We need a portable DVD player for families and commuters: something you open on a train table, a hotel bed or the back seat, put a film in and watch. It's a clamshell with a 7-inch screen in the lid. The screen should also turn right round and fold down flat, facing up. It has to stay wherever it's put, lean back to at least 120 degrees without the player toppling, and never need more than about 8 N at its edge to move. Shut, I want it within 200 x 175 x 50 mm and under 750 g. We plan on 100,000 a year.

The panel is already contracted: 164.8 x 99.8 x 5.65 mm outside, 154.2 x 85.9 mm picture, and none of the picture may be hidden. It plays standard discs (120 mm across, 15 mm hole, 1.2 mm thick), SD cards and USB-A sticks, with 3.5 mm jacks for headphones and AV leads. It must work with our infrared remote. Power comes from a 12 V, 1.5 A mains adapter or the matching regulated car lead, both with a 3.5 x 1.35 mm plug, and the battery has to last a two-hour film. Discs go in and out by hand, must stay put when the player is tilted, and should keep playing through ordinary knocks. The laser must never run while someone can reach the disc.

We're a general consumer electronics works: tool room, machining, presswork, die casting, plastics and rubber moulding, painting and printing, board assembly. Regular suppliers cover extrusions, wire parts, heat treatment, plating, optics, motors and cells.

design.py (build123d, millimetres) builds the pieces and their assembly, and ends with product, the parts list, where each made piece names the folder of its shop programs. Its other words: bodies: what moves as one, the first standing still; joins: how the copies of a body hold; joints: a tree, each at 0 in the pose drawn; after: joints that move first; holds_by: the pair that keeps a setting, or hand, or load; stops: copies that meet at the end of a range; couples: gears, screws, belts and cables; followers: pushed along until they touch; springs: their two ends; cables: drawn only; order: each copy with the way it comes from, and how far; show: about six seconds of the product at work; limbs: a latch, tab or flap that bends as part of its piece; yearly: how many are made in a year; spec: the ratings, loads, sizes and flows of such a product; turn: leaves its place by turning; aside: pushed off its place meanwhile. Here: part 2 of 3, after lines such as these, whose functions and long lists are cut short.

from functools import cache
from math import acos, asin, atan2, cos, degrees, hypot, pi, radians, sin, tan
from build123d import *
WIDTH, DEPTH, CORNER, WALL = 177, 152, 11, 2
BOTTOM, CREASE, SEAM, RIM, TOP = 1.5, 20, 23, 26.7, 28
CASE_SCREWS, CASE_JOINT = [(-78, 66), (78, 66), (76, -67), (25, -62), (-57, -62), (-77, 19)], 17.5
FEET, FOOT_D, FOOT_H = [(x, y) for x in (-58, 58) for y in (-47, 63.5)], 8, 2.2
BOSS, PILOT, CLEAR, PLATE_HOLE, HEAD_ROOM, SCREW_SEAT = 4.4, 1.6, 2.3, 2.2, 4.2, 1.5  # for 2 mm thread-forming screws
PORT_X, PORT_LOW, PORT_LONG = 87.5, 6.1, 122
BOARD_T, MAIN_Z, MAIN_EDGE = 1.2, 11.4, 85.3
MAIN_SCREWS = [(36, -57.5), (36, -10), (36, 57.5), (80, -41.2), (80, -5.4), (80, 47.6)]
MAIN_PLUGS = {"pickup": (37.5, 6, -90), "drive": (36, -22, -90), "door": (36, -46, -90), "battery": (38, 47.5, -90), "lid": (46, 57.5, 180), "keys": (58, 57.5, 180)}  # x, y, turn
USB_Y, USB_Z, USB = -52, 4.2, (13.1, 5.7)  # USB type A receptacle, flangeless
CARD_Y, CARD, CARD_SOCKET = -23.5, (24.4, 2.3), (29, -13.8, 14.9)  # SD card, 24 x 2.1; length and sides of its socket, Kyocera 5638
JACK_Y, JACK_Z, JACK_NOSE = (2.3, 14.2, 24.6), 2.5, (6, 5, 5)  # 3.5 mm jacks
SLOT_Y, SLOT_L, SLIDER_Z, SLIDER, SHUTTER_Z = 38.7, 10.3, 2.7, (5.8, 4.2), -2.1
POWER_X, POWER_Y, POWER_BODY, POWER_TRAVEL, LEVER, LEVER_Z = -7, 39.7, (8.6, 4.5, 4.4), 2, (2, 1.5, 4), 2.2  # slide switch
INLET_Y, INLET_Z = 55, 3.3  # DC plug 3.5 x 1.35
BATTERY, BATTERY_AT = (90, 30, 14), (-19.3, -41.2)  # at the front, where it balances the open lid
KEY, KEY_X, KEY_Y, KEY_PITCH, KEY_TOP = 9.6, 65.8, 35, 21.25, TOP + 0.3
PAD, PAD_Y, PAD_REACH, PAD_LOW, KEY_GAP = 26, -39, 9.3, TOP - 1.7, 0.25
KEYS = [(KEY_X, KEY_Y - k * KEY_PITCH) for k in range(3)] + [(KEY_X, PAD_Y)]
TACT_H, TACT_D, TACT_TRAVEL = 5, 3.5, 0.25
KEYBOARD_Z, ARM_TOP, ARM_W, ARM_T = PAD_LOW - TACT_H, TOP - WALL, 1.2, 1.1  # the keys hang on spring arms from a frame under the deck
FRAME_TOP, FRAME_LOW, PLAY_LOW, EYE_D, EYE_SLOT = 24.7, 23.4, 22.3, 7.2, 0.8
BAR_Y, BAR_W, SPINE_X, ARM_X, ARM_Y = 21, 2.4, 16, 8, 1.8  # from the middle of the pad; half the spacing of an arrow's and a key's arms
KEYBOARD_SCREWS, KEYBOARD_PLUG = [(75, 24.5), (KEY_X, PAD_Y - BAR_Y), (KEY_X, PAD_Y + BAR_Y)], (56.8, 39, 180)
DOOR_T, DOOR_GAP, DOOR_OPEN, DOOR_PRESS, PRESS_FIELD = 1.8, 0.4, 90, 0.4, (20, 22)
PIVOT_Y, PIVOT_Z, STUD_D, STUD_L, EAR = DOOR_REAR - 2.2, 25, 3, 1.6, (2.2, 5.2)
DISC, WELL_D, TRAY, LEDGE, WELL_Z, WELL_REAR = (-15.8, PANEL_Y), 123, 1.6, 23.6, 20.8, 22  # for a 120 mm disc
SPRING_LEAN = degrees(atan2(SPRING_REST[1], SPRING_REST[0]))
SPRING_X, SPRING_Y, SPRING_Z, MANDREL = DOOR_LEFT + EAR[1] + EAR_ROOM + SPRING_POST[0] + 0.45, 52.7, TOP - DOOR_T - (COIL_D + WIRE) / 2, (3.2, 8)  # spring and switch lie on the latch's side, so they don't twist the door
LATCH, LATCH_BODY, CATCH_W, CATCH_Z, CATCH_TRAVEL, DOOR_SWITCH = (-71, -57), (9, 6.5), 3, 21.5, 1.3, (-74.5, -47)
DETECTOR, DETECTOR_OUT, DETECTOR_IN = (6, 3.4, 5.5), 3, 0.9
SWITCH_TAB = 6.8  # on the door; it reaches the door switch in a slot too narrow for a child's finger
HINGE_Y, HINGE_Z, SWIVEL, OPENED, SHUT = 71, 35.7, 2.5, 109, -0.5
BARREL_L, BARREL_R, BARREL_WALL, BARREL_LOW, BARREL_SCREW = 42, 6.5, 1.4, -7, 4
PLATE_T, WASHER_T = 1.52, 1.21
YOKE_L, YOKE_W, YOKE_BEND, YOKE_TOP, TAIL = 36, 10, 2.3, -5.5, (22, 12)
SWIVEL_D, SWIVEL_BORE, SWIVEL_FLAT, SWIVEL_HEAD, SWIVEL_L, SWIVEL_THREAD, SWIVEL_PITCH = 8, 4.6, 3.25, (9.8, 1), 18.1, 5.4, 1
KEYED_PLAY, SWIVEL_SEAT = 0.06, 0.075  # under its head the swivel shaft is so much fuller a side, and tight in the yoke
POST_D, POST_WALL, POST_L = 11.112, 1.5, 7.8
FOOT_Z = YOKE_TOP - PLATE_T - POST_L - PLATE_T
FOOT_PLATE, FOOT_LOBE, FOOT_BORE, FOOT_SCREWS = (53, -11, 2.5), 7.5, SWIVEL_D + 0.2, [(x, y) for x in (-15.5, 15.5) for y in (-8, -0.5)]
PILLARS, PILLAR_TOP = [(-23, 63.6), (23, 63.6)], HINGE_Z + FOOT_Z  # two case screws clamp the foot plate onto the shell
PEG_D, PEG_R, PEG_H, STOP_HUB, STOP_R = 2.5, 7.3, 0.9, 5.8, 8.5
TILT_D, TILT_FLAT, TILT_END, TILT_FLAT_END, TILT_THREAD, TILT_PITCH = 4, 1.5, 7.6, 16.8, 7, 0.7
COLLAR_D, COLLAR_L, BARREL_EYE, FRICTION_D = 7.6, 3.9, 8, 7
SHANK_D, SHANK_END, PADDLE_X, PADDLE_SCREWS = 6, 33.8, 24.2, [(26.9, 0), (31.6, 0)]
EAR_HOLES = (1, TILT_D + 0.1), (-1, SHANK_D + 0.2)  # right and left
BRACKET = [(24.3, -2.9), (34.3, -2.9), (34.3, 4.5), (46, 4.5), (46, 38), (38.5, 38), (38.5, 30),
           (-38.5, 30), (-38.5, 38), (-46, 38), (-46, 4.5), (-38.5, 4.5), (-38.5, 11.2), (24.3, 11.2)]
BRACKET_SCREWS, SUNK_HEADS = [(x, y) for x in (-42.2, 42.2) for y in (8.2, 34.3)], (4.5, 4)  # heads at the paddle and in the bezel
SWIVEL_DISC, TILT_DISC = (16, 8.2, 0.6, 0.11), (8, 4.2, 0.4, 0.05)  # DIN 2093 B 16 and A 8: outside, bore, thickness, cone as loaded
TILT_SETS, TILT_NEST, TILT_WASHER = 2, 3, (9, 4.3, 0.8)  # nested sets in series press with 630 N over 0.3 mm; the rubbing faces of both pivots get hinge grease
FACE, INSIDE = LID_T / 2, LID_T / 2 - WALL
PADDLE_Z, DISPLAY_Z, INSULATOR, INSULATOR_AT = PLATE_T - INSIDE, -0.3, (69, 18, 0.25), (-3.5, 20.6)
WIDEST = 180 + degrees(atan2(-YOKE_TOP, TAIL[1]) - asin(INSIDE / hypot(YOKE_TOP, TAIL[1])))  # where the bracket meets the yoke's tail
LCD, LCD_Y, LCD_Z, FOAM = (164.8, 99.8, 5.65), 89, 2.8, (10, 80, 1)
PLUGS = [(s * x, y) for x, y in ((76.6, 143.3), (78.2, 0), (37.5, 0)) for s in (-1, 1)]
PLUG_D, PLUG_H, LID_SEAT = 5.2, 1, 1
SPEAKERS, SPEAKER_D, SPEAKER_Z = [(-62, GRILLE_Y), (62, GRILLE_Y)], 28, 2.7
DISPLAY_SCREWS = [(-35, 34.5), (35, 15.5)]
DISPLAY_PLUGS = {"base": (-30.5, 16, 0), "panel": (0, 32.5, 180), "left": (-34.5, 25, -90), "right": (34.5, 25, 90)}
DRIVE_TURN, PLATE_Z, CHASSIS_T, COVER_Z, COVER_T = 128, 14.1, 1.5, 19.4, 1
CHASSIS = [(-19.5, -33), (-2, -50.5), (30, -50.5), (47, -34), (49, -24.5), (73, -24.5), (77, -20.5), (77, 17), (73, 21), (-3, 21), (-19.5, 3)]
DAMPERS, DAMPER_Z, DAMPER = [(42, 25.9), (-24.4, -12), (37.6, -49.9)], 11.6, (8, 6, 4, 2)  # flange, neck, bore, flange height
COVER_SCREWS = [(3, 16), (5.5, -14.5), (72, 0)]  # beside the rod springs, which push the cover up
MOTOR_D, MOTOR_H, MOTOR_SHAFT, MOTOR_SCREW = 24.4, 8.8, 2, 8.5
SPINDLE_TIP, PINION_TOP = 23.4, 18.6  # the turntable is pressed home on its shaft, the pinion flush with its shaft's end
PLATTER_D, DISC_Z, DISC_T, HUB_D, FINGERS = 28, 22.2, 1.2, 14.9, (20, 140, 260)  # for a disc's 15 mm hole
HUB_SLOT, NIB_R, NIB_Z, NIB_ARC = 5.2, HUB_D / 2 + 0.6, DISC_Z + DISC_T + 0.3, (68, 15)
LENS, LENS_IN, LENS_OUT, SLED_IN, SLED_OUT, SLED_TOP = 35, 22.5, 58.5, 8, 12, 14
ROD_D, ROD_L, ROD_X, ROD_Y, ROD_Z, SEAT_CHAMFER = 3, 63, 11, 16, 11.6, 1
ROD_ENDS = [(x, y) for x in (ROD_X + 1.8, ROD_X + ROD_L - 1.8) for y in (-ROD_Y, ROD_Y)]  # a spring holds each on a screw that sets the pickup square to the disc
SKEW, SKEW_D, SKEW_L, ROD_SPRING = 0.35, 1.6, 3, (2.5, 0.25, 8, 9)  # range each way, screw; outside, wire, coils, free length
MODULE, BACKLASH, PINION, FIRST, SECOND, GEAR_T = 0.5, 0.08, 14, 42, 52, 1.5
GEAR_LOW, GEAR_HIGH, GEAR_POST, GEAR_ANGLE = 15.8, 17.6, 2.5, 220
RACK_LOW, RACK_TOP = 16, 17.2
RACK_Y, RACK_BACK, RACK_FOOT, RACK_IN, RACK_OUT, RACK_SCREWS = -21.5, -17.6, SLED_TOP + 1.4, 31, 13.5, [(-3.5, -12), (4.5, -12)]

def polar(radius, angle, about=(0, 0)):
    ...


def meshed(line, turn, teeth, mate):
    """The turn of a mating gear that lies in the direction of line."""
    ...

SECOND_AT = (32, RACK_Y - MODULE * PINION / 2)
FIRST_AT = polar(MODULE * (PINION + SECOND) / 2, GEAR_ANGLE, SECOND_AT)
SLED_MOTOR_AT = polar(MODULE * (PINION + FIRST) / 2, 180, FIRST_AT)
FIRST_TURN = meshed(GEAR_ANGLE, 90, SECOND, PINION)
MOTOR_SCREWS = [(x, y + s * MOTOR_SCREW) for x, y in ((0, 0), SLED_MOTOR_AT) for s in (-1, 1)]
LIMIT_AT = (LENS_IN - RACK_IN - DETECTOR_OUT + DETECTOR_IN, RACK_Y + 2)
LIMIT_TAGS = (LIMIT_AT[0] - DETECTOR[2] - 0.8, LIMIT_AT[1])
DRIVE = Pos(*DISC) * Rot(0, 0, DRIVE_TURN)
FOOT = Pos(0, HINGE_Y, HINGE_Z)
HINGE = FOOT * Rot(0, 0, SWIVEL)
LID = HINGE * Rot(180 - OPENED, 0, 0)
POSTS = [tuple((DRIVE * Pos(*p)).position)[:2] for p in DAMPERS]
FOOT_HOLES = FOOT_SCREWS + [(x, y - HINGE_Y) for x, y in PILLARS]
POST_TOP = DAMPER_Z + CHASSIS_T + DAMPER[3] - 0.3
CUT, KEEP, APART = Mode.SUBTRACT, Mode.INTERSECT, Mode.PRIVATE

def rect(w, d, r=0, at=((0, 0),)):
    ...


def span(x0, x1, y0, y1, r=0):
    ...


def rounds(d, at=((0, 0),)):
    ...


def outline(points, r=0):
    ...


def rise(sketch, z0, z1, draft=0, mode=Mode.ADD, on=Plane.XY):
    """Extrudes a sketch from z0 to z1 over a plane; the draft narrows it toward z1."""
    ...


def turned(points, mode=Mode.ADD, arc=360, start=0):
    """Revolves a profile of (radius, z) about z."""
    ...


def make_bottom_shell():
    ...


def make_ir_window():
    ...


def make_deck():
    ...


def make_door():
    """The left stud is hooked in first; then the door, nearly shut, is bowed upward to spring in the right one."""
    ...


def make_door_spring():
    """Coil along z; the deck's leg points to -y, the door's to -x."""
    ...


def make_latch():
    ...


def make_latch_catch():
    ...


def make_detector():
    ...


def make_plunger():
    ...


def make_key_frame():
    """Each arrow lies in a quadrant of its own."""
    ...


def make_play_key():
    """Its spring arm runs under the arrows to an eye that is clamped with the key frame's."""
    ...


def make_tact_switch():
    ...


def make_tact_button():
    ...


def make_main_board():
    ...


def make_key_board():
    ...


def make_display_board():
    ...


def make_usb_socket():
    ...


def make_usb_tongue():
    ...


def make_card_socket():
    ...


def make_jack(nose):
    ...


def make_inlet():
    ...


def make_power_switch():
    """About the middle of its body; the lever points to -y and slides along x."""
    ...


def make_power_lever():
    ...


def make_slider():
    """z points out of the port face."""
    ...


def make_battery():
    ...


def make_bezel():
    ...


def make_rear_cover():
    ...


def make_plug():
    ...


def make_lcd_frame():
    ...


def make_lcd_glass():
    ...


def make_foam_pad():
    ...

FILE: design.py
def make_insulator():
    with BuildPart() as film:
        rise(rect(*INSULATOR[:2], 1), 0, INSULATOR[2])
    return film.part


def make_speaker():
    r = SPEAKER_D / 2
    with BuildPart() as speaker:
        turned([(0, -1.3), (5, -2), (r - 2, -0.6), (r - 2, 0), (r, 0), (r, -1.1), (r - 2.3, -1.1), (11.4, -3.1), (6.75, -3.1), (6.75, -5), (0, -5)])
        rise(rect(5, 3.6, at=[(0, -8.9)]), -3.1, -3.7)  # terminals
    return speaker.part

# ---------------------------------------------------------------- hinge

def barrel_body(wall=0):
    """One half, split at z = 0; y is up."""
    r = BARREL_R - wall
    with BuildPart() as body:
        with BuildSketch() as s:
            Circle(r)
            add(span(BARREL_LOW - 1, 0, -r, r))
        rise(s.sketch, -BARREL_L, BARREL_L, on=Plane.YZ)
        rise(span(-BARREL_L / 2 + wall, BARREL_L / 2 - wall, BARREL_LOW - 3 * wall, 2 * r), 0, BARREL_R + 1, 1, KEEP)
        if not wall:
            fillet([e for e in body.edges() if abs(e.center().X) > BARREL_L / 2 - 1 and e.center().Z > 1 and e.center().Y > BARREL_LOW + 1], 0.8)
    return body.part


def barrel_half(boss):
    with BuildPart() as room:
        add(barrel_body(BARREL_WALL))
        rise(rounds(boss, [(BARREL_SCREW, 0)]), BARREL_R, 0, 1, CUT)
    with BuildPart() as half:
        add(barrel_body())
        add(room.part, mode=CUT)
        rise(rounds(BARREL_EYE), -BARREL_L, -YOKE_L / 2, mode=CUT, on=Plane.YZ)
        rise(rounds(BARREL_EYE), BARREL_L, YOKE_L / 2, mode=CUT, on=Plane.YZ)
    return half.part


def make_barrel_front():
    with BuildPart() as half:
        add(barrel_half(BOSS + 0.2))
        rise(rounds(PILOT, [(BARREL_SCREW, 0)]), 0, 5.2, mode=CUT)
    return half.part


def make_barrel_rear():
    with BuildPart() as half:
        add(mirror(barrel_half(HEAD_ROOM + 2.4), Plane.XY, mode=APART))
        rise(rounds(HEAD_ROOM + 0.1, [(BARREL_SCREW, 0)]), -BARREL_R, -SCREW_SEAT, 0.6, CUT)
        rise(rounds(CLEAR, [(BARREL_SCREW, 0)]), 0, -SCREW_SEAT, mode=CUT)
        rise(span(-TAIL[0] / 2 - 0.3, TAIL[0] / 2 + 0.3, BARREL_LOW - 1, YOKE_TOP + 0.2), -BARREL_R, 0, mode=CUT)
    return half.part


def d_hole(d, flat):
    """Keys a plate to a shaft with two flats."""
    return rounds(d + KEYED_PLAY) & rect(2 * d, 2 * flat + KEYED_PLAY)


def yoke_plan(half):
    """The yoke from above, out to x = half; the tail stops the lid just past flat."""
    w, t = YOKE_W / 2, TAIL[0] / 2
    with BuildSketch() as s:
        Polygon((-half, -w), (half, -w), (half, w), (t, w), (t, TAIL[1]), (-t, TAIL[1]), (-t, w), (-half, w), align=None)
        fillet([v for v in s.vertices() if abs(v.X) < t + 0.1], 0.8)
    return s.sketch


def make_yoke():
    x, low = YOKE_L / 2, YOKE_TOP - PLATE_T
    with BuildPart() as yoke:
        with BuildSketch() as u:
            add(span(-x, x, low, YOKE_W, YOKE_BEND + PLATE_T))
            add(span(-x + PLATE_T, x - PLATE_T, YOKE_TOP, 2 * YOKE_W, YOKE_BEND), mode=CUT)
        rise(u.sketch, -2 * TAIL[1], 2 * TAIL[1], on=Plane.XZ)
        rise(yoke_plan(x + 1), low, 0, mode=KEEP)
        for s, d in EAR_HOLES:
            rise(rounds(YOKE_W) & span(-YOKE_W, YOKE_W, 0, YOKE_W), s * x, s * (x - PLATE_T), on=Plane.YZ)
            rise(rounds(d), s * x, s * (x - PLATE_T), mode=CUT, on=Plane.YZ)
        rise(d_hole(SWIVEL_D, SWIVEL_FLAT), low, YOKE_TOP, mode=CUT)
    return yoke.part


def make_swivel_shaft():
    r, b, (head, h) = SWIVEL_D / 2, SWIVEL_BORE / 2, SWIVEL_HEAD
    with BuildPart() as shaft:
        turned([(b, h), (head / 2, h), (head / 2, 0), (r + SWIVEL_SEAT, 0), (r + SWIVEL_SEAT, -PLATE_T), (r, -PLATE_T), (r, 0.5 - SWIVEL_L), (r - 0.5, -SWIVEL_L), (b, -SWIVEL_L)])
        for s in (-1, 1):
            rise(span(-head, head, s * head, s * (SWIVEL_FLAT + SWIVEL_SEAT)), 0, -PLATE_T, mode=CUT)
            rise(span(-head, head, s * head, s * SWIVEL_FLAT), -PLATE_T, -SWIVEL_L, mode=CUT)
    return shaft.part


def make_sleeve():
    with BuildPart() as sleeve:
        rise(rounds(SWIVEL_BORE + 0.2) - rounds(SWIVEL_BORE - 0.6), -SWIVEL_L - 0.5, SWIVEL_HEAD[1] + 0.5)
    return sleeve.part


def make_post():
    with BuildPart() as post:
        rise(rounds(POST_D) - rounds(POST_D - 2 * POST_WALL), 0, POST_L)
    return post.part


def foot_plan():
    w, front, rear = FOOT_PLATE
    with BuildSketch() as s:
        add(span(-w / 2, w / 2, front, rear))
        Circle(FOOT_LOBE)
        fillet([v for v in s.vertices() if v.Y < rear + 0.1], 1.5)
    return s.sketch


def make_foot_plate():
    with BuildPart() as plate:
        rise(foot_plan() - rounds(FOOT_BORE) - rounds(CLEAR, FOOT_HOLES), 0, PLATE_T)
        rise(rounds(PEG_D, [(0, -PEG_R)]), 0, -PEG_H)  # half-sheared stop peg
        rise(rounds(PEG_D, [(0, -PEG_R)]), PLATE_T, PLATE_T - PEG_H, mode=CUT)
    return plate.part


def stop_plan():
    """The lug meets the peg at 0 and 180 degrees."""
    half = 90 - degrees(asin(PEG_D / 2 / PEG_R))
    with BuildSketch() as s:
        Polygon((0, 0), polar(20, -half), (20, 0), polar(20, half), align=None)
        Circle(STOP_R, mode=KEEP)
        Circle(STOP_HUB)
        fillet([v for v in s.vertices() if abs(v.Y) > 1], 0.6)
    return s.sketch


def make_stop_washer():
    with BuildPart() as washer:
        rise(stop_plan() - d_hole(SWIVEL_D, SWIVEL_FLAT), 0, PLATE_T)
    return washer.part


def make_tilt_shaft():
    """Along z; the paddle faces -y."""
    r, c, s, x = TILT_D / 2, COLLAR_D / 2, SHANK_D / 2, YOKE_L / 2
    with BuildPart() as shaft:
        turned([(0, TILT_END), (r - 0.5, TILT_END), (r, TILT_END + 0.5), (r, x), (c, x), (c, x + COLLAR_L), (s, x + COLLAR_L), (s, SHANK_END - 0.3), (s - 0.3, SHANK_END), (0, SHANK_END)])
        for side in (-1, 1):
            rise(span(-c, c, side * c, side * TILT_FLAT), TILT_END, TILT_FLAT_END, mode=CUT)
        rise(span(-c, c, -c, PADDLE_Z), PADDLE_X, SHANK_END, mode=CUT)
        rise(rounds(2, [(0, z) for z, _ in PADDLE_SCREWS]), -c, c, mode=CUT, on=Plane.XZ)
    return shaft.part


def make_friction_washer():
    with BuildPart() as washer:
        rise(rounds(FRICTION_D) - d_hole(TILT_D, TILT_FLAT), 0, WASHER_T)
    return washer.part


def bracket_plan():
    return outline(BRACKET, 1.5) - rounds(HEAD_ROOM + 0.4, DISPLAY_SCREWS[1:])


def make_bracket():
    with BuildPart() as bracket:
        rise(bracket_plan(), 0, PLATE_T)
        for at, head in zip((PADDLE_SCREWS, BRACKET_SCREWS), SUNK_HEADS):
            with Locations([Pos(*p) * FLIP for p in at]):
                CounterSinkHole(PLATE_HOLE / 2, head / 2, PLATE_T, 90)
    return bracket.part


def make_cable_bush():
    with BuildPart() as bush:
        rise(rounds(SHANK_D), -COLLAR_L / 2 - 2.2, COLLAR_L / 2 + 2.2)
        rise(rounds(COLLAR_D), -COLLAR_L / 2, COLLAR_L / 2, 0.6)
        rise(rounds(4.2), -COLLAR_L / 2 - 2.2, COLLAR_L / 2 + 2.2, 0.5, CUT)
    return bush.part


def make_disc_spring(outside, bore, t, cone):
    with BuildPart() as disc:
        turned([(outside / 2, 0), (outside / 2, t), (bore / 2, t + cone), (bore / 2, cone)])
    return disc.part


def make_nut(d, flats, h):
    with BuildPart() as nut:
        with BuildSketch():
            RegularPolygon(flats / 2, 6, major_radius=False)
        extrude(amount=h)
        rise(rounds(d), 0, h, mode=CUT)
    return nut.part


# ---------------------------------------------------------------- disc drive

def chassis_plan(inset=0):
    with BuildSketch() as s:
        add(outline(CHASSIS, 3))
        if inset:
            offset(amount=-inset)
    return s.sketch


def rod_grooves():
    with BuildPart() as grooves:
        rise(rect(ROD_L + 0.4, ROD_D + 0.12, at=[(ROD_X + ROD_L / 2, s * ROD_Y) for s in (-1, 1)]), PLATE_Z + CHASSIS_T, ROD_Z - ROD_D / 2 - SKEW, 0.5)
    return grooves.part

def make_chassis():
    top, inner, outer = PLATE_Z + CHASSIS_T, LENS_IN - SLED_IN, LENS_OUT + SLED_OUT
    with BuildPart() as chassis:
        rise(chassis_plan(), PLATE_Z, COVER_Z, 0.6)
        rise(chassis_plan(CHASSIS_T), COVER_Z, top, 0.6, CUT)
        rise(rounds(DAMPER[0] + 3.8, DAMPERS), PLATE_Z, COVER_Z - 1.2, 0.6)
        rise(rounds(DAMPER[0] + 3.8, DAMPERS), PLATE_Z, DAMPER_Z, 0.6)
        rise(rounds(DAMPER[0] + 1, DAMPERS), COVER_Z, DAMPER_Z + CHASSIS_T, 0.6, CUT)
        rise(rounds(DAMPER[1], DAMPERS), DAMPER_Z, top, mode=CUT)
        for s in (-1, 1):  # rod seats; their faces end the sled's travel
            for x0, x1 in ((ROD_X - 1.5, inner), (outer, ROD_X + ROD_L + 1.5)):
                rise(span(x0, x1, s * (ROD_Y - 2.9), s * (ROD_Y + 2.9)), PLATE_Z, ROD_Z - 2.8, 0.6)
        seat = chassis.faces().group_by(Axis.Z)[0].sort_by(Axis((0, 0, 0), (1, 1, 0)))[-1]
        chamfer([seat.edges().sort_by(axis)[-1] for axis in (Axis.X, Axis.Y)], SEAT_CHAMFER)  # lets the drive sway over the shell's belly
        rise(span(inner, outer - 3.5, -ROD_Y - 3.5, ROD_Y + 3.4) + span(inner, outer, -ROD_Y - 3.5, -12) + span(inner, outer, 12, ROD_Y + 3.4), PLATE_Z, top, mode=CUT)
        rise(rounds(3.3, ROD_ENDS), ROD_Z - 2.8, ROD_Z - 4.2)
        rise(rounds(SKEW_D - 0.3, ROD_ENDS), ROD_Z - 4.2, ROD_Z, mode=CUT)
        add(rod_grooves(), mode=CUT)
        rise(rounds(9, [FIRST_AT]), top, top - 0.4, mode=CUT)  # clears the gear's gate mark
        rise(rounds(4.6, [FIRST_AT, SECOND_AT]), top - 0.4, GEAR_LOW)
        rise(rounds(GEAR_POST, [FIRST_AT, SECOND_AT]), GEAR_LOW, COVER_Z, 0.5)
        rise(rounds(6.1, [(0, 0), SLED_MOTOR_AT]) + rounds(CLEAR, MOTOR_SCREWS + COVER_SCREWS), PLATE_Z, top, mode=CUT)
        rise(rect(1.8, 5.4, 0.5, [LIMIT_TAGS]), PLATE_Z, top, mode=CUT)  # for the limit switch's leads
    return chassis.part


def make_drive_cover():
    with BuildPart() as cover:
        rise(chassis_plan() - rounds(7) - rounds(8, [SECOND_AT]) - span(LENS_IN - 7, LENS_OUT + 7, -7.5, 7.5, 2), COVER_Z, COVER_Z + COVER_T)
        rise(rounds(1.8, ROD_ENDS), COVER_Z, ROD_Z + ROD_D / 2 + SKEW, 0.6)  # guide the springs, and catch the rods in a fall
        rise(rect(1, 2 * ROD_Y - 4, at=[(ROD_ENDS[-1][0], 0)]), COVER_Z, COVER_Z - 2.5)
        rise(rounds(BOSS, COVER_SCREWS), COVER_Z, PLATE_Z + CHASSIS_T, 1)
        rise(rounds(PILOT, COVER_SCREWS), PLATE_Z, COVER_Z + COVER_T, mode=CUT)
    return cover.part


def make_rod_spring():
    outside, wire, *_ = ROD_SPRING
    return make_washer(outside, outside - 2 * wire, COVER_Z - ROD_Z - ROD_D / 2)


def make_damper():
    flange, neck, bore, h = DAMPER
    with BuildPart() as damper:
        turned([(bore / 2, -h), (flange / 2 - 0.6, -h), (flange / 2, 0.6 - h), (flange / 2, 0), (neck / 2, 0), (neck / 2, CHASSIS_T), (flange / 2, CHASSIS_T),
                (flange / 2, CHASSIS_T + h - 0.6), (flange / 2 - 0.6, CHASSIS_T + h), (bore / 2, CHASSIS_T + h)])
    return damper.part


def make_motor():
    with BuildPart() as motor:
        rise(rounds(MOTOR_D), 0, -MOTOR_H)
        fillet(motor.edges().sort_by(Axis.Z)[-1], 0.9)
        rise(rounds(6), -MOTOR_H - 0.6, 1.2)
        rise(rect(2, 4, at=[(-MOTOR_D / 2, 0)]), -MOTOR_H, 1.2 - MOTOR_H)  # terminals
        rise(rounds(MOTOR_SHAFT + 0.04), 1.2, -2.2, mode=CUT)
        rise(rounds(2, [(0, -MOTOR_SCREW), (0, MOTOR_SCREW)]), 0, -3, mode=CUT)
    return motor.part


def make_motor_shaft(length):
    with BuildPart() as shaft:
        rise(rounds(MOTOR_SHAFT), -2.1, length)
        chamfer(shaft.edges().sort_by(Axis.Z)[-1], 0.2)
    return shaft.part


def sectors(inner, outer, start, arc):
    """Three alike, at the hub's spring fingers."""
    wedges = [outline([(0, 0), *(polar(2 * outer, a + start + arc * k) for k in (0, 0.5, 1))]) for a in FINGERS]
    return Sketch([(wedge & (rounds(2 * outer) - rounds(2 * inner))).face() for wedge in wedges])


def make_turntable():
    r, top, held = HUB_D / 2, DISC_Z + 2.8, DISC_Z + DISC_T
    with BuildPart() as catches:  # their ramps press on the rim of the disc's hole
        turned([(r - 0.3, held - 0.6), (NIB_R, NIB_Z), (r - 0.45, top - 0.1)])
        rise(sectors(1, 2 * r, *NIB_ARC), DISC_Z, top, mode=KEEP)
    with BuildPart() as table:
        turned([(0, top), (r - 0.5, top), (r, top - 0.6), (r, DISC_Z), (PLATTER_D / 2, DISC_Z), (PLATTER_D / 2, DISC_Z - 1.2), (r - 1, DISC_Z - 1.2),
                (r - 1.05, top - 1.2), (2.2, top - 1.2), (2.1, DISC_Z - 4.6), (0, DISC_Z - 4.6)])
        rise(rounds(MOTOR_SHAFT - 0.05), DISC_Z - 5, SPINDLE_TIP, mode=CUT)
        rise(rounds(MOTOR_SHAFT + 0.4), DISC_Z - 4.6, DISC_Z - 4.1, 30, CUT)  # lead-in
        rise(sectors(HUB_SLOT, r - 1.1, 0, 95), DISC_Z - 2, top, mode=CUT)
        rise(sectors(HUB_SLOT, r + 1.8, 0, 95), DISC_Z - 2, DISC_Z, mode=CUT)
        rise(sectors(HUB_SLOT, r + 1.8, 85, 10), DISC_Z, top, mode=CUT)
        add(catches.part)
    return table.part


def teeth(count):
    """An involute spur gear with a tooth on +x."""
    pitch = MODULE * count / 2
    base, root, tip = pitch * cos(radians(20)), pitch - 1.25 * MODULE, pitch + MODULE
    involute = lambda r: tan(acos(min(base / r, 1))) - acos(min(base / r, 1))
    half = lambda r: degrees((pi * MODULE / 2 - BACKLASH) / 2 / pitch + involute(pitch) - involute(r))
    with BuildSketch() as s:
        with BuildLine():
            for k in range(count):
                a, step = 360 * k / count, 360 / count
                up, down = ([polar(r, a + way * half(r)) for r in (root, pitch, tip)] for way in (-1, 1))
                ThreePointArc(*up), Line(up[2], down[2]), ThreePointArc(*down[::-1]), Line(down[0], polar(root, a + step - half(root)))
        make_face()
    return s.sketch


def make_motor_pinion():
    with BuildPart() as pinion:
        rise(teeth(PINION) - rounds(MOTOR_SHAFT - 0.05), GEAR_LOW, PINION_TOP)
    return pinion.part


def make_first_gear():
    with BuildPart() as gear:
        rise(teeth(FIRST), GEAR_LOW, GEAR_LOW + GEAR_T)
        rise(teeth(PINION), GEAR_LOW + GEAR_T, GEAR_HIGH + GEAR_T)
        rise(rounds(GEAR_POST + 0.15), GEAR_LOW, COVER_Z, mode=CUT)
    return gear.part


def make_second_gear():
    with BuildPart() as gear:
        rise(teeth(PINION), GEAR_LOW, GEAR_HIGH)
        rise(teeth(SECOND), GEAR_HIGH, GEAR_HIGH + GEAR_T)
        rise(rounds(GEAR_POST + 0.15), GEAR_LOW, COVER_Z, mode=CUT)
    return gear.part


def make_rack():
    """About the lens."""
    step, slope, root = pi * MODULE, tan(radians(20)), RACK_Y + 1.25 * MODULE
    gaps = [x for k in range(-30, 30) if 1 - RACK_IN < (x := SECOND_AT[0] - LENS + k * step) < RACK_OUT - 0.8]
    mouth, floor = ((step / 2 + BACKLASH) / 2 + h * MODULE * slope for h in (1, -1.25))
    with BuildPart() as rack:
        edge = [p for x in gaps for p in ((x - mouth, RACK_Y - MODULE), (x - floor, root), (x + floor, root), (x + mouth, RACK_Y - MODULE))]
        rise(outline([(-RACK_IN, RACK_Y - MODULE), *edge, (RACK_OUT, RACK_Y - MODULE), (RACK_OUT, RACK_BACK), (-RACK_IN, RACK_BACK)]), RACK_LOW, RACK_TOP)
        rise(span(-7, 8, -19, RACK_BACK), SLED_TOP, RACK_LOW)
        rise(span(-7, 8, -19, -8.8) - rounds(PLATE_HOLE, RACK_SCREWS), SLED_TOP, RACK_FOOT)
    return rack.part


def make_pickup():
    """About the lens."""
    with BuildPart() as pickup:
        rise(span(0.3 - SLED_IN, 8, -14.2, 13), SLED_TOP, 7.5)
        rise(span(-SLED_IN, SLED_OUT, -ROD_Y - 2.6, -ROD_Y + 2.6), SLED_TOP, ROD_Z - 2.4)
        rise(span(-2.5, 2.5, 13, ROD_Y + 2), SLED_TOP, ROD_Z - 2.4)  # fork
        rise(rounds(ROD_D + 0.05, [(-ROD_Y, ROD_Z)]) + span(ROD_Y - 2, ROD_Y + 3, ROD_Z - ROD_D / 2 - 0.05, ROD_Z + ROD_D / 2 + 0.05), -SLED_IN, SLED_OUT, mode=CUT, on=Plane.YZ)
        rise(rect(12, 13, 1.5), SLED_TOP, DISC_Z - 2.3)  # lens actuator
        turned([(0, DISC_Z - 2.3), (2.5, DISC_Z - 2.3), (1.5, DISC_Z - 1.8), (0, DISC_Z - 1.7)])
        rise(rounds(2, RACK_SCREWS), SLED_TOP, SLED_TOP - 3.2, mode=CUT)
    return pickup.part


def make_rod():
    with BuildPart() as rod:
        rise(rounds(ROD_D), 0, ROD_L)
    return rod.part


# ---------------------------------------------------------------- standard parts

CROSS, HEX_SOCKET = rect(2, 0.5) + rect(0.5, 2), outline([polar(0.75, 60 * k) for k in range(6)])


def make_screw(length, head=3.8, point=1.6):
    with BuildPart() as screw:
        turned([(0, -length), (1 - point / 2, -length), (1, point - length), (1, 0), (head / 2, 0), (head / 2, 0.9), (1.3, 1.6), (0, 1.6)])
        rise(CROSS, 1.6, 0.7, mode=CUT)
    return screw.part


def make_sunk_screw(length, head, point, recess):
    with BuildPart() as screw:
        turned([(0, -length), (1 - point / 2, -length), (1, point - length), (1, 1 - head / 2), (head / 2, 0), (0, 0)])
        rise(recess, 0, -0.8, mode=CUT)
    return screw.part


def make_set_screw(d, length):
    with BuildPart() as screw:
        turned([(0, -length), (d / 2 - 0.2, -length), (d / 2, 0.2 - length), (d / 2, 0), (0, 0)])
        rise(outline([polar(d / 4, 60 * k) for k in range(6)]), 0, -1.2, mode=CUT)
    return screw.part


def make_washer(outside, bore, t):
    with BuildPart() as washer:
        rise(rounds(outside) - rounds(bore), 0, t)
    return washer.part


def make_foot():
    with BuildPart() as foot:
        rise(rounds(FOOT_D), 0, -FOOT_H, 12)
        fillet(foot.edges().sort_by(Axis.Z)[0], 0.7)
    return foot.part


FLIP, ALONG_X, INWARD = Rot(180, 0, 0), Rot(0, 90, 0), Location(Plane((0, 0, 0), (0, 1, 0), (1, 0, 0)))
TACTS = [(x, y, 0) for x, y in KEYS] + [(*polar(PAD_REACH, a, KEYS[3]), a + 90) for a in (0, 90, 180, 270)]
SLED = DRIVE * Pos(LENS, 0)
KEY_FRAME = Pos(*KEYS[3]) * Rot(0, 0, 45)
DOOR_SPRING = Pos(SPRING_X, SPRING_Y, SPRING_Z) * INWARD * Rot(0, 0, SPRING_LEAN)


def port(y):
    return Pos(PORT_X, y, MAIN_Z)


if __name__ == "__main__":
    screw, short_screw, long_screw, machine_screw = make_screw(6), make_screw(5), make_screw(8), make_screw(4, 4, 0.4)
    tact, button, plug, speaker = make_tact_switch(), make_tact_button(), make_plug(), make_speaker()
    foot, foam, damper, washer = make_foot(), make_foam_pad(), make_damper(), make_washer(7, 2.2, 0.5)
    rod, rod_spring, skew_screw = make_rod(), make_rod_spring(), make_set_screw(SKEW_D, SKEW_L)
    motor, detector, plunger, av_jack = make_motor(), make_detector(), make_plunger(), make_jack(JACK_NOSE[1])
    swivel_disc, tilt_disc = make_disc_spring(*SWIVEL_DISC), make_disc_spring(*TILT_DISC)
    paddle_screw, bracket_screw = make_sunk_screw(5, SUNK_HEADS[0], 0.4, HEX_SOCKET), make_sunk_screw(6, SUNK_HEADS[1], 1.2, CROSS)
    tacts = [Pos(x, y, KEYBOARD_Z) * Rot(0, 0, a) for x, y, a in TACTS]
    power, barrel = port(POWER_Y) * Pos(POWER_X, 0) * Rot(0, 0, 90), HINGE * Rot(90, 0, 0)
    tilt = LID * INWARD
    ear = YOKE_L / 2 - PLATE_T - WASHER_T
    discs, (t, cone) = ear - TILT_WASHER[2], TILT_DISC[2:]
    sets = [discs - k * (TILT_NEST * t + cone) for k in range(TILT_SETS + 1)]
    tilt_discs = [Pos(0, 0, z - j * t) * FLIP if k % 2 else Pos(0, 0, z - j * t - t - cone) for k, z in enumerate(sets[:-1]) for j in range(TILT_NEST)]
    stack, disc_h = HINGE * Pos(0, 0, FOOT_Z - PLATE_T), sum(SWIVEL_DISC[2:])
    limit = DRIVE * Pos(*LIMIT_AT, PLATE_Z + CHASSIS_T + DETECTOR[1] / 2) * INWARD
    assembly = Compound(children=[
        Location() * make_bottom_shell(),  # Bottom shell-1
        Location() * make_ir_window(),  # Infrared window-1
        Location() * make_deck(),  # Deck-1
        *[Pos(*p, CASE_JOINT - SCREW_SEAT) * FLIP * screw for p in CASE_SCREWS],  # Screw
        *[Pos(*p, PILLAR_TOP - SCREW_SEAT) * FLIP * long_screw for p in PILLARS],  # Long screw
        *[Pos(*p, FOOT_H) * foot for p in FEET],  # Foot
        Pos(*BATTERY_AT, BOTTOM + WALL) * make_battery(),  # Battery-1
        Pos(0, 0, MAIN_Z - BOARD_T) * make_main_board(),  # Main board-1
        *[Pos(*p, MAIN_Z) * screw for p in MAIN_SCREWS],  # Screw
        port(USB_Y) * make_usb_socket(),  # USB socket-1
        port(USB_Y) * make_usb_tongue(),  # USB tongue-1
        port(CARD_Y) * make_card_socket(),  # Card socket-1
        port(JACK_Y[0]) * make_jack(JACK_NOSE[0]),  # Headphone jack-1
        *[port(y) * av_jack for y in JACK_Y[1:]],  # AV jack
        port(INLET_Y) * make_inlet(),  # DC inlet-1
        power * make_power_switch(),  # Power switch-1
        power * Pos(POWER_TRAVEL, 0) * make_power_lever(),  # Power switch lever-1
        port(POWER_Y + POWER_TRAVEL / 2) * Pos(0, 0, SLIDER_Z) * INWARD * make_slider(),  # Slider-1
        Pos(0, 0, KEYBOARD_Z - BOARD_T) * make_key_board(),  # Key board-1
        *[Pos(*p, KEYBOARD_Z - BOARD_T) * FLIP * screw for p in KEYBOARD_SCREWS],  # Screw
        *[place * tact for place in tacts],  # Tactile switch
        *[place * button for place in tacts],  # Tactile button
        KEY_FRAME * make_key_frame(),  # Key frame-1
        Pos(*KEYS[3]) * make_play_key(),  # Play key-1
        Location() * make_door(),  # Door-1
        DOOR_SPRING * make_door_spring(),  # Door spring-1
        Pos(*LATCH) * make_latch(),  # Door latch-1
        Pos(*LATCH) * make_latch_catch(),  # Door latch catch-1
        Pos(*DOOR_SWITCH, LEDGE + 0.8 - SWITCH_TAB) * detector,  # Detector switch-1
        Pos(*DOOR_SWITCH, TOP - DOOR_T - SWITCH_TAB - DETECTOR_OUT) * plunger,  # Detector plunger-1
        DRIVE * make_chassis(),  # Drive chassis-1
        DRIVE * make_drive_cover(),  # Drive cover-1
        *[DRIVE * Pos(*p, PLATE_Z) * FLIP * screw for p in COVER_SCREWS],  # Screw
        *[Pos(*p, DAMPER_Z) * damper for p in POSTS],  # Damper
        *[Pos(*p, POST_TOP) * washer for p in POSTS],  # Washer
        *[Pos(*p, POST_TOP + 0.5) * screw for p in POSTS],  # Screw
        DRIVE * Pos(0, 0, PLATE_Z) * motor,  # Spindle motor-1
        DRIVE * Pos(0, 0, PLATE_Z) * make_motor_shaft(SPINDLE_TIP - PLATE_Z),  # Spindle shaft-1
        DRIVE * make_turntable(),  # Turntable-1
        DRIVE * Pos(*SLED_MOTOR_AT, PLATE_Z) * motor,  # Sled motor-1
        DRIVE * Pos(*SLED_MOTOR_AT, PLATE_Z) * make_motor_shaft(PINION_TOP - PLATE_Z),  # Sled motor shaft-1
        *[DRIVE * Pos(*p, PLATE_Z + CHASSIS_T) * machine_screw for p in MOTOR_SCREWS],  # Machine screw
        DRIVE * Pos(*SLED_MOTOR_AT) * Rot(0, 0, meshed(180, FIRST_TURN, FIRST, PINION)) * make_motor_pinion(),  # Motor pinion-1
        DRIVE * Pos(*FIRST_AT) * Rot(0, 0, FIRST_TURN) * make_first_gear(),  # First gear-1
        DRIVE * Pos(*SECOND_AT) * Rot(0, 0, 90) * make_second_gear(),  # Second gear-1
        *[DRIVE * Pos(ROD_X, s * ROD_Y, ROD_Z) * ALONG_X * rod for s in (-1, 1)],  # Guide rod
        *[DRIVE * Pos(*p, ROD_Z + ROD_D / 2) * rod_spring for p in ROD_ENDS],  # Rod spring
        *[DRIVE * Pos(*p, ROD_Z - ROD_D / 2 - SKEW_L) * FLIP * skew_screw for p in ROD_ENDS],  # Skew screw
        SLED * make_pickup(),  # Pickup-1
        SLED * make_rack(),  # Rack-1
        *[SLED * Pos(*p, RACK_FOOT) * machine_screw for p in RACK_SCREWS],  # Machine screw
        limit * detector,  # Detector switch-2
        limit * plunger,  # Detector plunger-2
        FOOT * Pos(0, 0, FOOT_Z) * make_foot_plate(),  # Foot plate-1
        *[FOOT * Pos(*p, FOOT_Z) * FLIP * screw for p in FOOT_SCREWS],  # Screw
        HINGE * Pos(0, 0, FOOT_Z + PLATE_T) * make_post(),  # Swivel post-1
        HINGE * Pos(0, 0, YOKE_TOP) * make_swivel_shaft(),  # Swivel shaft-1

        HINGE * Pos(0, 0, YOKE_TOP) * make_sleeve(),  # Cable sleeve-1

        stack * make_stop_washer(),  # Stop washer-1
        *[stack * Pos(0, 0, -disc_h) * turn * swivel_disc for turn in (Rot(), FLIP)],  # Swivel disc spring
        stack * Pos(0, 0, -2 * disc_h) * FLIP * make_nut(SWIVEL_D, 13, 4),  # Swivel nut-1
        HINGE * make_yoke(),  # Yoke-1
        barrel * make_barrel_front(),  # Barrel front-1
        barrel * make_barrel_rear(),  # Barrel rear-1
        barrel * Pos(BARREL_SCREW, 0, -SCREW_SEAT) * FLIP * screw,  # Screw
        tilt * make_tilt_shaft(),  # Tilt shaft-1
        tilt * Pos(0, 0, ear) * make_friction_washer(),  # Friction washer-1
        tilt * Pos(0, 0, discs) * make_washer(*TILT_WASHER),  # Tilt washer-1
        *[tilt * place * tilt_disc for place in tilt_discs],  # Tilt disc spring
        tilt * Pos(0, 0, sets[-1]) * FLIP * make_nut(TILT_D, 7, 3.2),  # Tilt nut-1
        LID * Pos(0, 0, -INSIDE) * make_bracket(),  # Lid bracket-1
        *[LID * Pos(*p, -INSIDE) * FLIP * paddle_screw for p in PADDLE_SCREWS],  # Paddle screw
        *[LID * Pos(*p, -INSIDE) * FLIP * bracket_screw for p in BRACKET_SCREWS],  # Bracket screw
        LID * Pos(*INSULATOR_AT, PADDLE_Z) * make_insulator(),  # Insulator-1
        tilt * Pos(0, 0, -(YOKE_L + COLLAR_L) / 2) * make_cable_bush(),  # Cable bush-1
        LID * make_bezel(),  # Bezel-1
        LID * make_rear_cover(),  # Rear cover-1
        LID * make_lcd_frame(),  # LCD module-1
        LID * make_lcd_glass(),  # LCD screen-1
        *[LID * Pos(x, LCD_Y, -INSIDE) * foam for x in (-74, 74)],  # Foam pad
        *[LID * Pos(*p, SPEAKER_Z) * Rot(0, 0, a) * speaker for p, a in zip(SPEAKERS, (90, -90))],  # Speaker
        LID * Pos(0, 0, DISPLAY_Z - BOARD_T) * make_display_board(),  # Display board-1
        *[LID * Pos(*p, DISPLAY_Z - BOARD_T) * FLIP * short_screw for p in DISPLAY_SCREWS],  # Short screw
        *[LID * Pos(*p, LID_SEAT) * short_screw for p in PLUGS],  # Short screw
        *[LID * Pos(*p, FACE) * plug for p in PLUGS],  # Plug
    ])


def spot(place, x=0, y=0, z=0):
    return [round(v, 3) for v in (place * Pos(x, y, z)).position]


def way(place, x=0, y=0, z=0):
    return [round(v, 5) for v in (place * Pos(x, y, z)).position - place.position]


def copies(name, first, last=None):
    return [f"{name}-{k}" for k in range(first, (last or first) + 1)]


def made(name, material, finish, **more):
    return {name: {"folder": name.lower().replace(" ", "_"), "material": material, "finish": finish, **more}}


def bought(name, what, material, finish, grams, **more):
    return {name: {"bought": what, "material": material, "finish": finish, "grams": grams, **more}}


def thread(male, d, pitch, start, end):
    return {"male": male, "d": d, "pitch": pitch, "from": start, "to": end}


def put(names, direction=None, travel=40):
    names = [names] if isinstance(names, str) else names
    return {"put": names, "from": direction, "travel": travel} if direction else {"put": names}


def key_limb(name, of, middle, half, low, root, axis, lever):
    """A cap that turns on its spring arms; its root is given from the middle of the pad."""
    box = [[round(v + k * half, 2) for v in middle] + [z] for k, z in ((-1, low), (1, KEY_TOP + 1))]
    return {"name": f"{name} key", "of": of, "box": box, "at": spot(Pos(*KEYS[3], low + 0.1 + ARM_T / 2), *root), "axis": [round(v) for v in (*axis, 0)],
            "range": [0, round(degrees(TACT_TRAVEL / lever), 2)]}


def via(body, place, x, y, z, heading=0, climb=0, spread=1):
    """A point on a cable's way; spread is the pitch of its leads there."""
    return body, place * Pos(x, y, z) * Rot(0, 0, heading) * Rot(0, -climb, 0), spread


def plugged(body, place, plug, z, leaving=False, pitch=1):
    """A cable's end at a plug; its first lead lies on pin 1."""
    x, y, turn = plug
    return via(body, place, *polar(3, turn - 90, (x, y)), z + 1.5, turn + (-90 if leaving else 90), spread=-pitch if leaving else pitch)


def leads(d, colours, *points):
    colours = colours.split()
    return [{"d": d, "finish": f"{colour} plastic", "through": [[body, spot(p, y=spread * ((len(colours) - 1) / 2 - k)), way(p, x=1)] for body, p, spread in points]}
            for k, colour in enumerate(colours)]


CASE_BLACK, HINGE_STEEL, UP, DOWN = "#26292b plastic", "case-hardening steel 16MnCr5", [0, 0, 1], [0, 0, -1]
FRONT, BEHIND, RIGHT, LEFT = way(LID, z=1), way(LID, z=-1), way(LID, x=1), way(LID, x=-1)
LCD_NAME = "7 inch TFT LCD module 164.8 x 99.8 x 5.65, 800 x 480, LED backlight 9.6 V 0.8 W"
SPINDLE_NAME, SLED_NAME = (f"flat DC {job} motor 24.4 x 8.8, 5 V {watts} W, knurled shaft end, with suppressor" for job, watts in (("spindle", 0.5), ("sled", 0.3)))
TACT_NAME, SLIDE_NAME = "tactile switch PTS645, 5 high, surface mount, 1.6 N", "slide switch SPDT, 8.6 x 4.4, 2 mm travel, lever 4, right angle"
LATCH_NAME, DETECTOR_NAME, USB_NAME = "push-push door latch 9 x 6.5, snap-in", "detector switch 6 x 3.4, sprung plunger, 0.3 N", "USB type A socket for boards, flangeless"
MOTOR_THREADS = [thread(False, 2, 0.4, [0, y, 0], [0, y, -3]) for y in (-MOTOR_SCREW, MOTOR_SCREW)]
KEY_NAMES = ["source", "setup", "stop", "play", "right", "up", "left", "down"]
KEY_LIMBS = [
    *(key_limb(name, "Key frame-1", polar(y - PAD_Y, 45), 10.5, FRAME_TOP + 0.1, (PAD / 2, y - PAD_Y), (0, -1), PAD / 2) for name, (_, y) in zip(KEY_NAMES, KEYS[:3])),
    key_limb("play", "Play key-1", (0, 0), 14.5, PLAY_LOW - 0.1, (6, 14.5), (1, 0), 14.5),
    *(key_limb(name, "Key frame-1", polar(hypot(8.5, 8.5), a - 45), 8.5, FRAME_TOP + 0.1, polar(root, a), polar(1, a - 90), root - PAD_REACH)
      for name, a, root in zip(KEY_NAMES[4:], (0, 90, 180, 270), (PAD / 2, 2 * ARM_X) * 2))]
TILT_DISCS = copies("Tilt disc spring", 1, TILT_SETS * TILT_NEST)
SOCKETS = ["USB socket-1", "Card socket-1", "Headphone jack-1", "AV jack-1", "AV jack-2", "DC inlet-1", "Power switch-1"]
RATIOS = -PINION / FIRST, -PINION / SECOND, -radians(MODULE * PINION / 2)
FEED = RATIOS[0] * RATIOS[1] * RATIOS[2]  # mm of sled travel a degree of the motor
BASE, ON_DRIVE, ON_LID = ("base", Location()), ("base", DRIVE), ("lid", LID)
MAIN = {name: plugged(*BASE, plug, MAIN_Z, pitch=2 if name == "battery" else 1) for name, plug in MAIN_PLUGS.items()}
DISPLAY = {name: plugged(*ON_LID, plug, DISPLAY_Z) for name, plug in DISPLAY_PLUGS.items()}
TO_DRIVE = [plugged(*BASE, (MAIN_PLUGS["drive"][0], MAIN_PLUGS["drive"][1] + k, -90), MAIN_Z) for k in (2, 0, -2)]
TAG_X, TAG_Z = -MOTOR_D / 2 - 1, PLATE_Z - MOTOR_H + 0.6

product = {
    "name": "Portable DVD player",
    "yearly": 100000,
    "pieces": {
        **made("Bottom shell", "ABS", CASE_BLACK), **made("Deck", "ABS", CASE_BLACK), **made("Door", "ABS", CASE_BLACK),
        **made("Bezel", "ABS", CASE_BLACK), **made("Rear cover", "ABS", CASE_BLACK),
        **made("Barrel front", "ABS", CASE_BLACK), **made("Barrel rear", "ABS", CASE_BLACK),
        **made("Key frame", "ABS", CASE_BLACK), **made("Play key", "ABS", CASE_BLACK), **made("Slider", "ABS", CASE_BLACK),
        **made("Infrared window", "PC", "#1e1f22 plastic"), **made("Plug", "rubber EPDM", "black rubber"), **made("Foam pad", "foam", "black foam"),
        **made("Door spring", "stainless spring steel 301", "stainless steel", flexible=True), **made("Rod spring", "spring steel", "steel"),
        **made("Main board", "FR4", "green"), **made("Key board", "FR4", "green"), **made("Display board", "FR4", "green"),
        **made("Yoke", HINGE_STEEL, "nickel"), **made("Foot plate", HINGE_STEEL, "nickel"), **made("Lid bracket", HINGE_STEEL, "nickel"),
        **made("Stop washer", HINGE_STEEL, "nickel"), **made("Friction washer", "phosphor bronze", "bronze"), **made("Insulator", "PET", "white plastic"),
        **made("Swivel post", "stainless steel 304", "stainless steel"), **made("Cable bush", "acetal (POM)", "black plastic"),
        **made("Swivel shaft", "free-cutting steel 11SMnPb30", "nickel", threads=[thread(True, SWIVEL_D, SWIVEL_PITCH, [0, 0, -SWIVEL_L], [0, 0, SWIVEL_THREAD - SWIVEL_L])]),
        **made("Tilt shaft", "free-cutting steel 11SMnPb30", "nickel", threads=[thread(True, TILT_D, TILT_PITCH, [0, 0, TILT_END], [0, 0, TILT_END + TILT_THREAD]),
               *(thread(False, 2, 0.4, [0, PADDLE_Z, z], [0, SHANK_D / 2, z]) for z, _ in PADDLE_SCREWS)]),
        **made("Drive chassis", "PBT-GF30", "black plastic"), **made("Drive cover", "ABS", "grey plastic"), **made("Damper", "rubber NR", "black rubber"),
        **made("Turntable", "acetal (POM)", "black plastic"), **made("Guide rod", "stainless steel 303", "stainless steel"),
        **made("Motor pinion", "acetal (POM)", "white plastic"), **made("First gear", "PA6", "white plastic"),
        **made("Second gear", "acetal (POM)", "white plastic"), **made("Rack", "PA6", "white plastic"),
        "Screw": {"bought": "TAPPING 2x6"}, "Short screw": {"bought": "TAPPING 2x5"}, "Long screw": {"bought": "TAPPING 2x8"},
        "Tilt washer": {"bought": "ISO7089 M4"}, **bought("Washer", "wide flat washer 2.2 x 7 x 0.5", "steel", "zinc steel", 0.14),
        "Machine screw": {"bought": "ISO7045 M2x4"}, "Paddle screw": {"bought": "ISO10642 M2x5"}, "Swivel nut": {"bought": "ISO4035 M8x1"}, "Tilt nut": {"bought": "ISO4032 M4"},  # these four are set with thread lock
        **bought("Bracket screw", "countersunk thread-forming screw for plastics 2 x 6, cross recess", "steel", "zinc steel", 0.15, threads=[thread(True, 2, -0.9, [0, 0, -1], [0, 0, -6])]),
        **bought("Skew screw", "set screw M1.6 x 3, flat point, hexagon socket 0.7, thread-forming in plastics", "steel", "blackened steel", 0.03, threads=[thread(True, SKEW_D, -0.35, [0, 0, 0], [0, 0, -SKEW_L])]),
        **bought("Swivel disc spring", "disc spring DIN 2093 B, 16 x 8.2 x 0.6, 410 N", "spring steel", "blackened steel", 0.7, flexible=True),
        **bought("Tilt disc spring", "disc spring DIN 2093 A, 8 x 4.2 x 0.4, 210 N", "spring steel", "blackened steel", 0.11, flexible=True),
        **bought("Cable sleeve", "silicone insulating sleeving, 4 bore, 0.4 wall, 20 long", "silicone", "black rubber", 0.15),
        **bought("Foot", "self-adhesive rubber foot 8 x 2.2, 1 kg", "rubber", "black rubber", 0.1),
        **bought("Battery", "lithium polymer battery 7.4 V 2000 mAh, 90 x 30 x 14, with protection board and thermistor", "cells in aluminium foil", "blue plastic", 80),
        **bought("LCD module", LCD_NAME, "steel", "zinc steel", 90), **bought("LCD screen", LCD_NAME, "glass", "#a5d5e8 plastic", 50),
        **bought("Speaker", "film-cone speaker 28 x 5, 8 ohm, 1 W", "steel", "black", 5.5),
        **bought("Pickup", "DVD and CD optical pickup, 650 and 780 nm, 0.4 W, with flat cable", "zinc", "zinc steel", 14,
                 threads=[thread(False, 2, 0.4, [*p, SLED_TOP], [*p, SLED_TOP - 3.2]) for p in RACK_SCREWS]),
        **bought("Spindle motor", SPINDLE_NAME, "steel", "zinc steel", 17, threads=MOTOR_THREADS), **bought("Spindle shaft", SPINDLE_NAME, "steel", "steel", 0.3),
        **bought("Sled motor", SLED_NAME, "steel", "zinc steel", 17, threads=MOTOR_THREADS), **bought("Sled motor shaft", SLED_NAME, "steel", "steel", 0.2),
        **bought("Tactile switch", TACT_NAME, "PA6", "black plastic", 0.25), **bought("Tactile button", TACT_NAME, "acetal", "grey plastic", 0.03),
        **bought("Power switch", SLIDE_NAME, "steel", "black", 0.37), **bought("Power switch lever", SLIDE_NAME, "acetal", "black plastic", 0.04),
        **bought("Door latch", LATCH_NAME, "acetal", "black plastic", 0.6), **bought("Door latch catch", LATCH_NAME, "acetal", "black plastic", 0.02),
        **bought("Detector switch", DETECTOR_NAME, "PA6", "black plastic", 0.2), **bought("Detector plunger", DETECTOR_NAME, "acetal", "white plastic", 0.01),
        **bought("USB socket", USB_NAME, "steel", "nickel", 1.6), **bought("USB tongue", USB_NAME, "PBT", "black plastic", 0.2),
        **bought("Card socket", "SD card socket for boards", "steel", "nickel", 2),
        **bought("Headphone jack", "audio jack socket for boards 3.5 mm, switched, metal nose", "brass", "nickel", 0.9),
        **bought("AV jack", "3.5 mm AV jack, four poles, surface mount", "PBT", "black plastic", 0.6),
        **bought("DC inlet", "DC barrel socket 3.5 x 1.35, for boards, 12 V 2 A", "PBT", "black plastic", 0.6)},
    "bodies": {
        "base": ["Bottom shell-1"],
        "yoke": ["Yoke-1", "Swivel shaft-1", "Cable sleeve-1", "Swivel post-1", "Stop washer-1", *copies("Swivel disc spring", 1, 2), "Swivel nut-1", "Barrel front-1", "Barrel rear-1", "Screw-26"],
        "lid": ["Bezel-1", "Rear cover-1", "LCD module-1", "LCD screen-1", "Display board-1", "Tilt shaft-1", "Friction washer-1", "Tilt washer-1", "Tilt nut-1", "Lid bracket-1",
                "Insulator-1", "Cable bush-1", *TILT_DISCS, *copies("Foam pad", 1, 2), *copies("Speaker", 1, 2),
                *copies("Paddle screw", 1, 2), *copies("Bracket screw", 1, 4), *copies("Short screw", 1, 8), *copies("Plug", 1, 6)],
        "door": ["Door-1"], "catch": ["Door latch catch-1"], "slider": ["Slider-1", "Power switch lever-1"],
        "door plunger": ["Detector plunger-1"], "limit plunger": ["Detector plunger-2"],
        "turntable": ["Turntable-1", "Spindle shaft-1"], "rotor": ["Motor pinion-1", "Sled motor shaft-1"], "first gear": ["First gear-1"], "second gear": ["Second gear-1"],
        "sled": ["Pickup-1", "Rack-1", *copies("Machine screw", 5, 6)],
        **{f"{name} button": [f"Tactile button-{k}"] for k, name in enumerate(KEY_NAMES, 1)}},
    "joins": [
        ["Infrared window-1", "Bottom shell-1", "glue"], ["Battery-1", "Bottom shell-1", "glue"], *[[c, "Bottom shell-1", "glue"] for c in copies("Foot", 1, 4)],
        *[[c, "Main board-1", "solder"] for c in SOCKETS], *[[c, "Key board-1", "solder"] for c in copies("Tactile switch", 1, 8)],
        ["Insulator-1", "Lid bracket-1", "glue"], ["Swivel shaft-1", "Yoke-1", "press"],
        ["Door-1", "Deck-1", "snap"], ["Door latch-1", "Deck-1", "snap"], ["Rear cover-1", "Bezel-1", "snap"],
        ["Detector switch-1", "Deck-1", "glue"], ["Detector switch-2", "Drive chassis-1", "glue"],
        ["Cable sleeve-1", "Swivel shaft-1", "press"], ["Turntable-1", "Spindle shaft-1", "press"], ["Motor pinion-1", "Sled motor shaft-1", "press"],
        *[[c, "Bezel-1", "glue"] for c in copies("Speaker", 1, 2)], *[[c, "Rear cover-1", "glue"] for c in copies("Foam pad", 1, 2)],
        *[[c, "Bezel-1", "press"] for c in copies("Plug", 1, 6)]],
    "joints": [
        {"name": "swivel", "type": "hinge", "on": "base", "moves": "yoke", "at": spot(HINGE), "axis": UP, "range": [-SWIVEL, 180 - SWIVEL], "holds_by": ["Swivel post-1", "Foot plate-1"]},
        {"name": "tilt", "type": "hinge", "on": "yoke", "moves": "lid", "at": spot(HINGE), "axis": RIGHT, "range": [OPENED - WIDEST, OPENED - SHUT],
         "holds_by": ["Friction washer-1", "Yoke-1"]},  # swivelled round, the lid meets the deck at flat, short of this range
        {"name": "latch", "type": "slide", "on": "base", "moves": "catch", "at": [*LATCH, CATCH_Z], "axis": [-1, 0, 0], "range": [0, CATCH_TRAVEL]},  # a press on the door works the catch through the latch's own cam
        {"name": "door", "type": "hinge", "on": "base", "moves": "door", "at": [0, PIVOT_Y, PIVOT_Z], "axis": [-1, 0, 0], "range": [-DOOR_PRESS, DOOR_OPEN],
         "after": {"latch": CATCH_TRAVEL}, "holds_by": ["Door latch catch-1", "Door-1"]},
        {"name": "door switch", "type": "slide", "on": "base", "moves": "door plunger", "at": [*DOOR_SWITCH, LEDGE - SWITCH_TAB], "axis": UP, "range": [-1, 1.2]},
        {"name": "power", "type": "slide", "on": "base", "moves": "slider", "at": spot(port(POWER_Y), z=LEVER_Z), "axis": [0, -1, 0], "range": [0, POWER_TRAVEL]},
        *[{"name": f"{name} button", "type": "slide", "on": "base", "moves": f"{name} button", "at": [x, y, KEYBOARD_Z], "axis": DOWN, "range": [0, TACT_TRAVEL]} for name, (x, y, _) in zip(KEY_NAMES, TACTS)],
        {"name": "spindle", "type": "hinge", "on": "base", "moves": "turntable", "at": spot(DRIVE, z=DISC_Z), "axis": UP},
        {"name": "sled motor", "type": "hinge", "on": "base", "moves": "rotor", "at": spot(DRIVE, *SLED_MOTOR_AT, GEAR_LOW), "axis": UP, "range": [(LENS_OUT - LENS) / FEED, (LENS_IN - LENS) / FEED]},
        {"name": "first gear", "type": "hinge", "on": "base", "moves": "first gear", "at": spot(DRIVE, *FIRST_AT, GEAR_LOW), "axis": UP},
        {"name": "second gear", "type": "hinge", "on": "base", "moves": "second gear", "at": spot(DRIVE, *SECOND_AT, GEAR_LOW), "axis": UP},
        {"name": "sled", "type": "slide", "on": "base", "moves": "sled", "at": spot(SLED, 0, -ROD_Y, ROD_Z), "axis": way(DRIVE, x=1), "range": [LENS_IN - LENS, LENS_OUT - LENS]},
        {"name": "limit switch", "type": "slide", "on": "base", "moves": "limit plunger", "at": spot(DRIVE, *LIMIT_AT, GEAR_HIGH), "axis": way(DRIVE, x=1), "range": [-2.2, 0]}],
    "limbs": KEY_LIMBS,
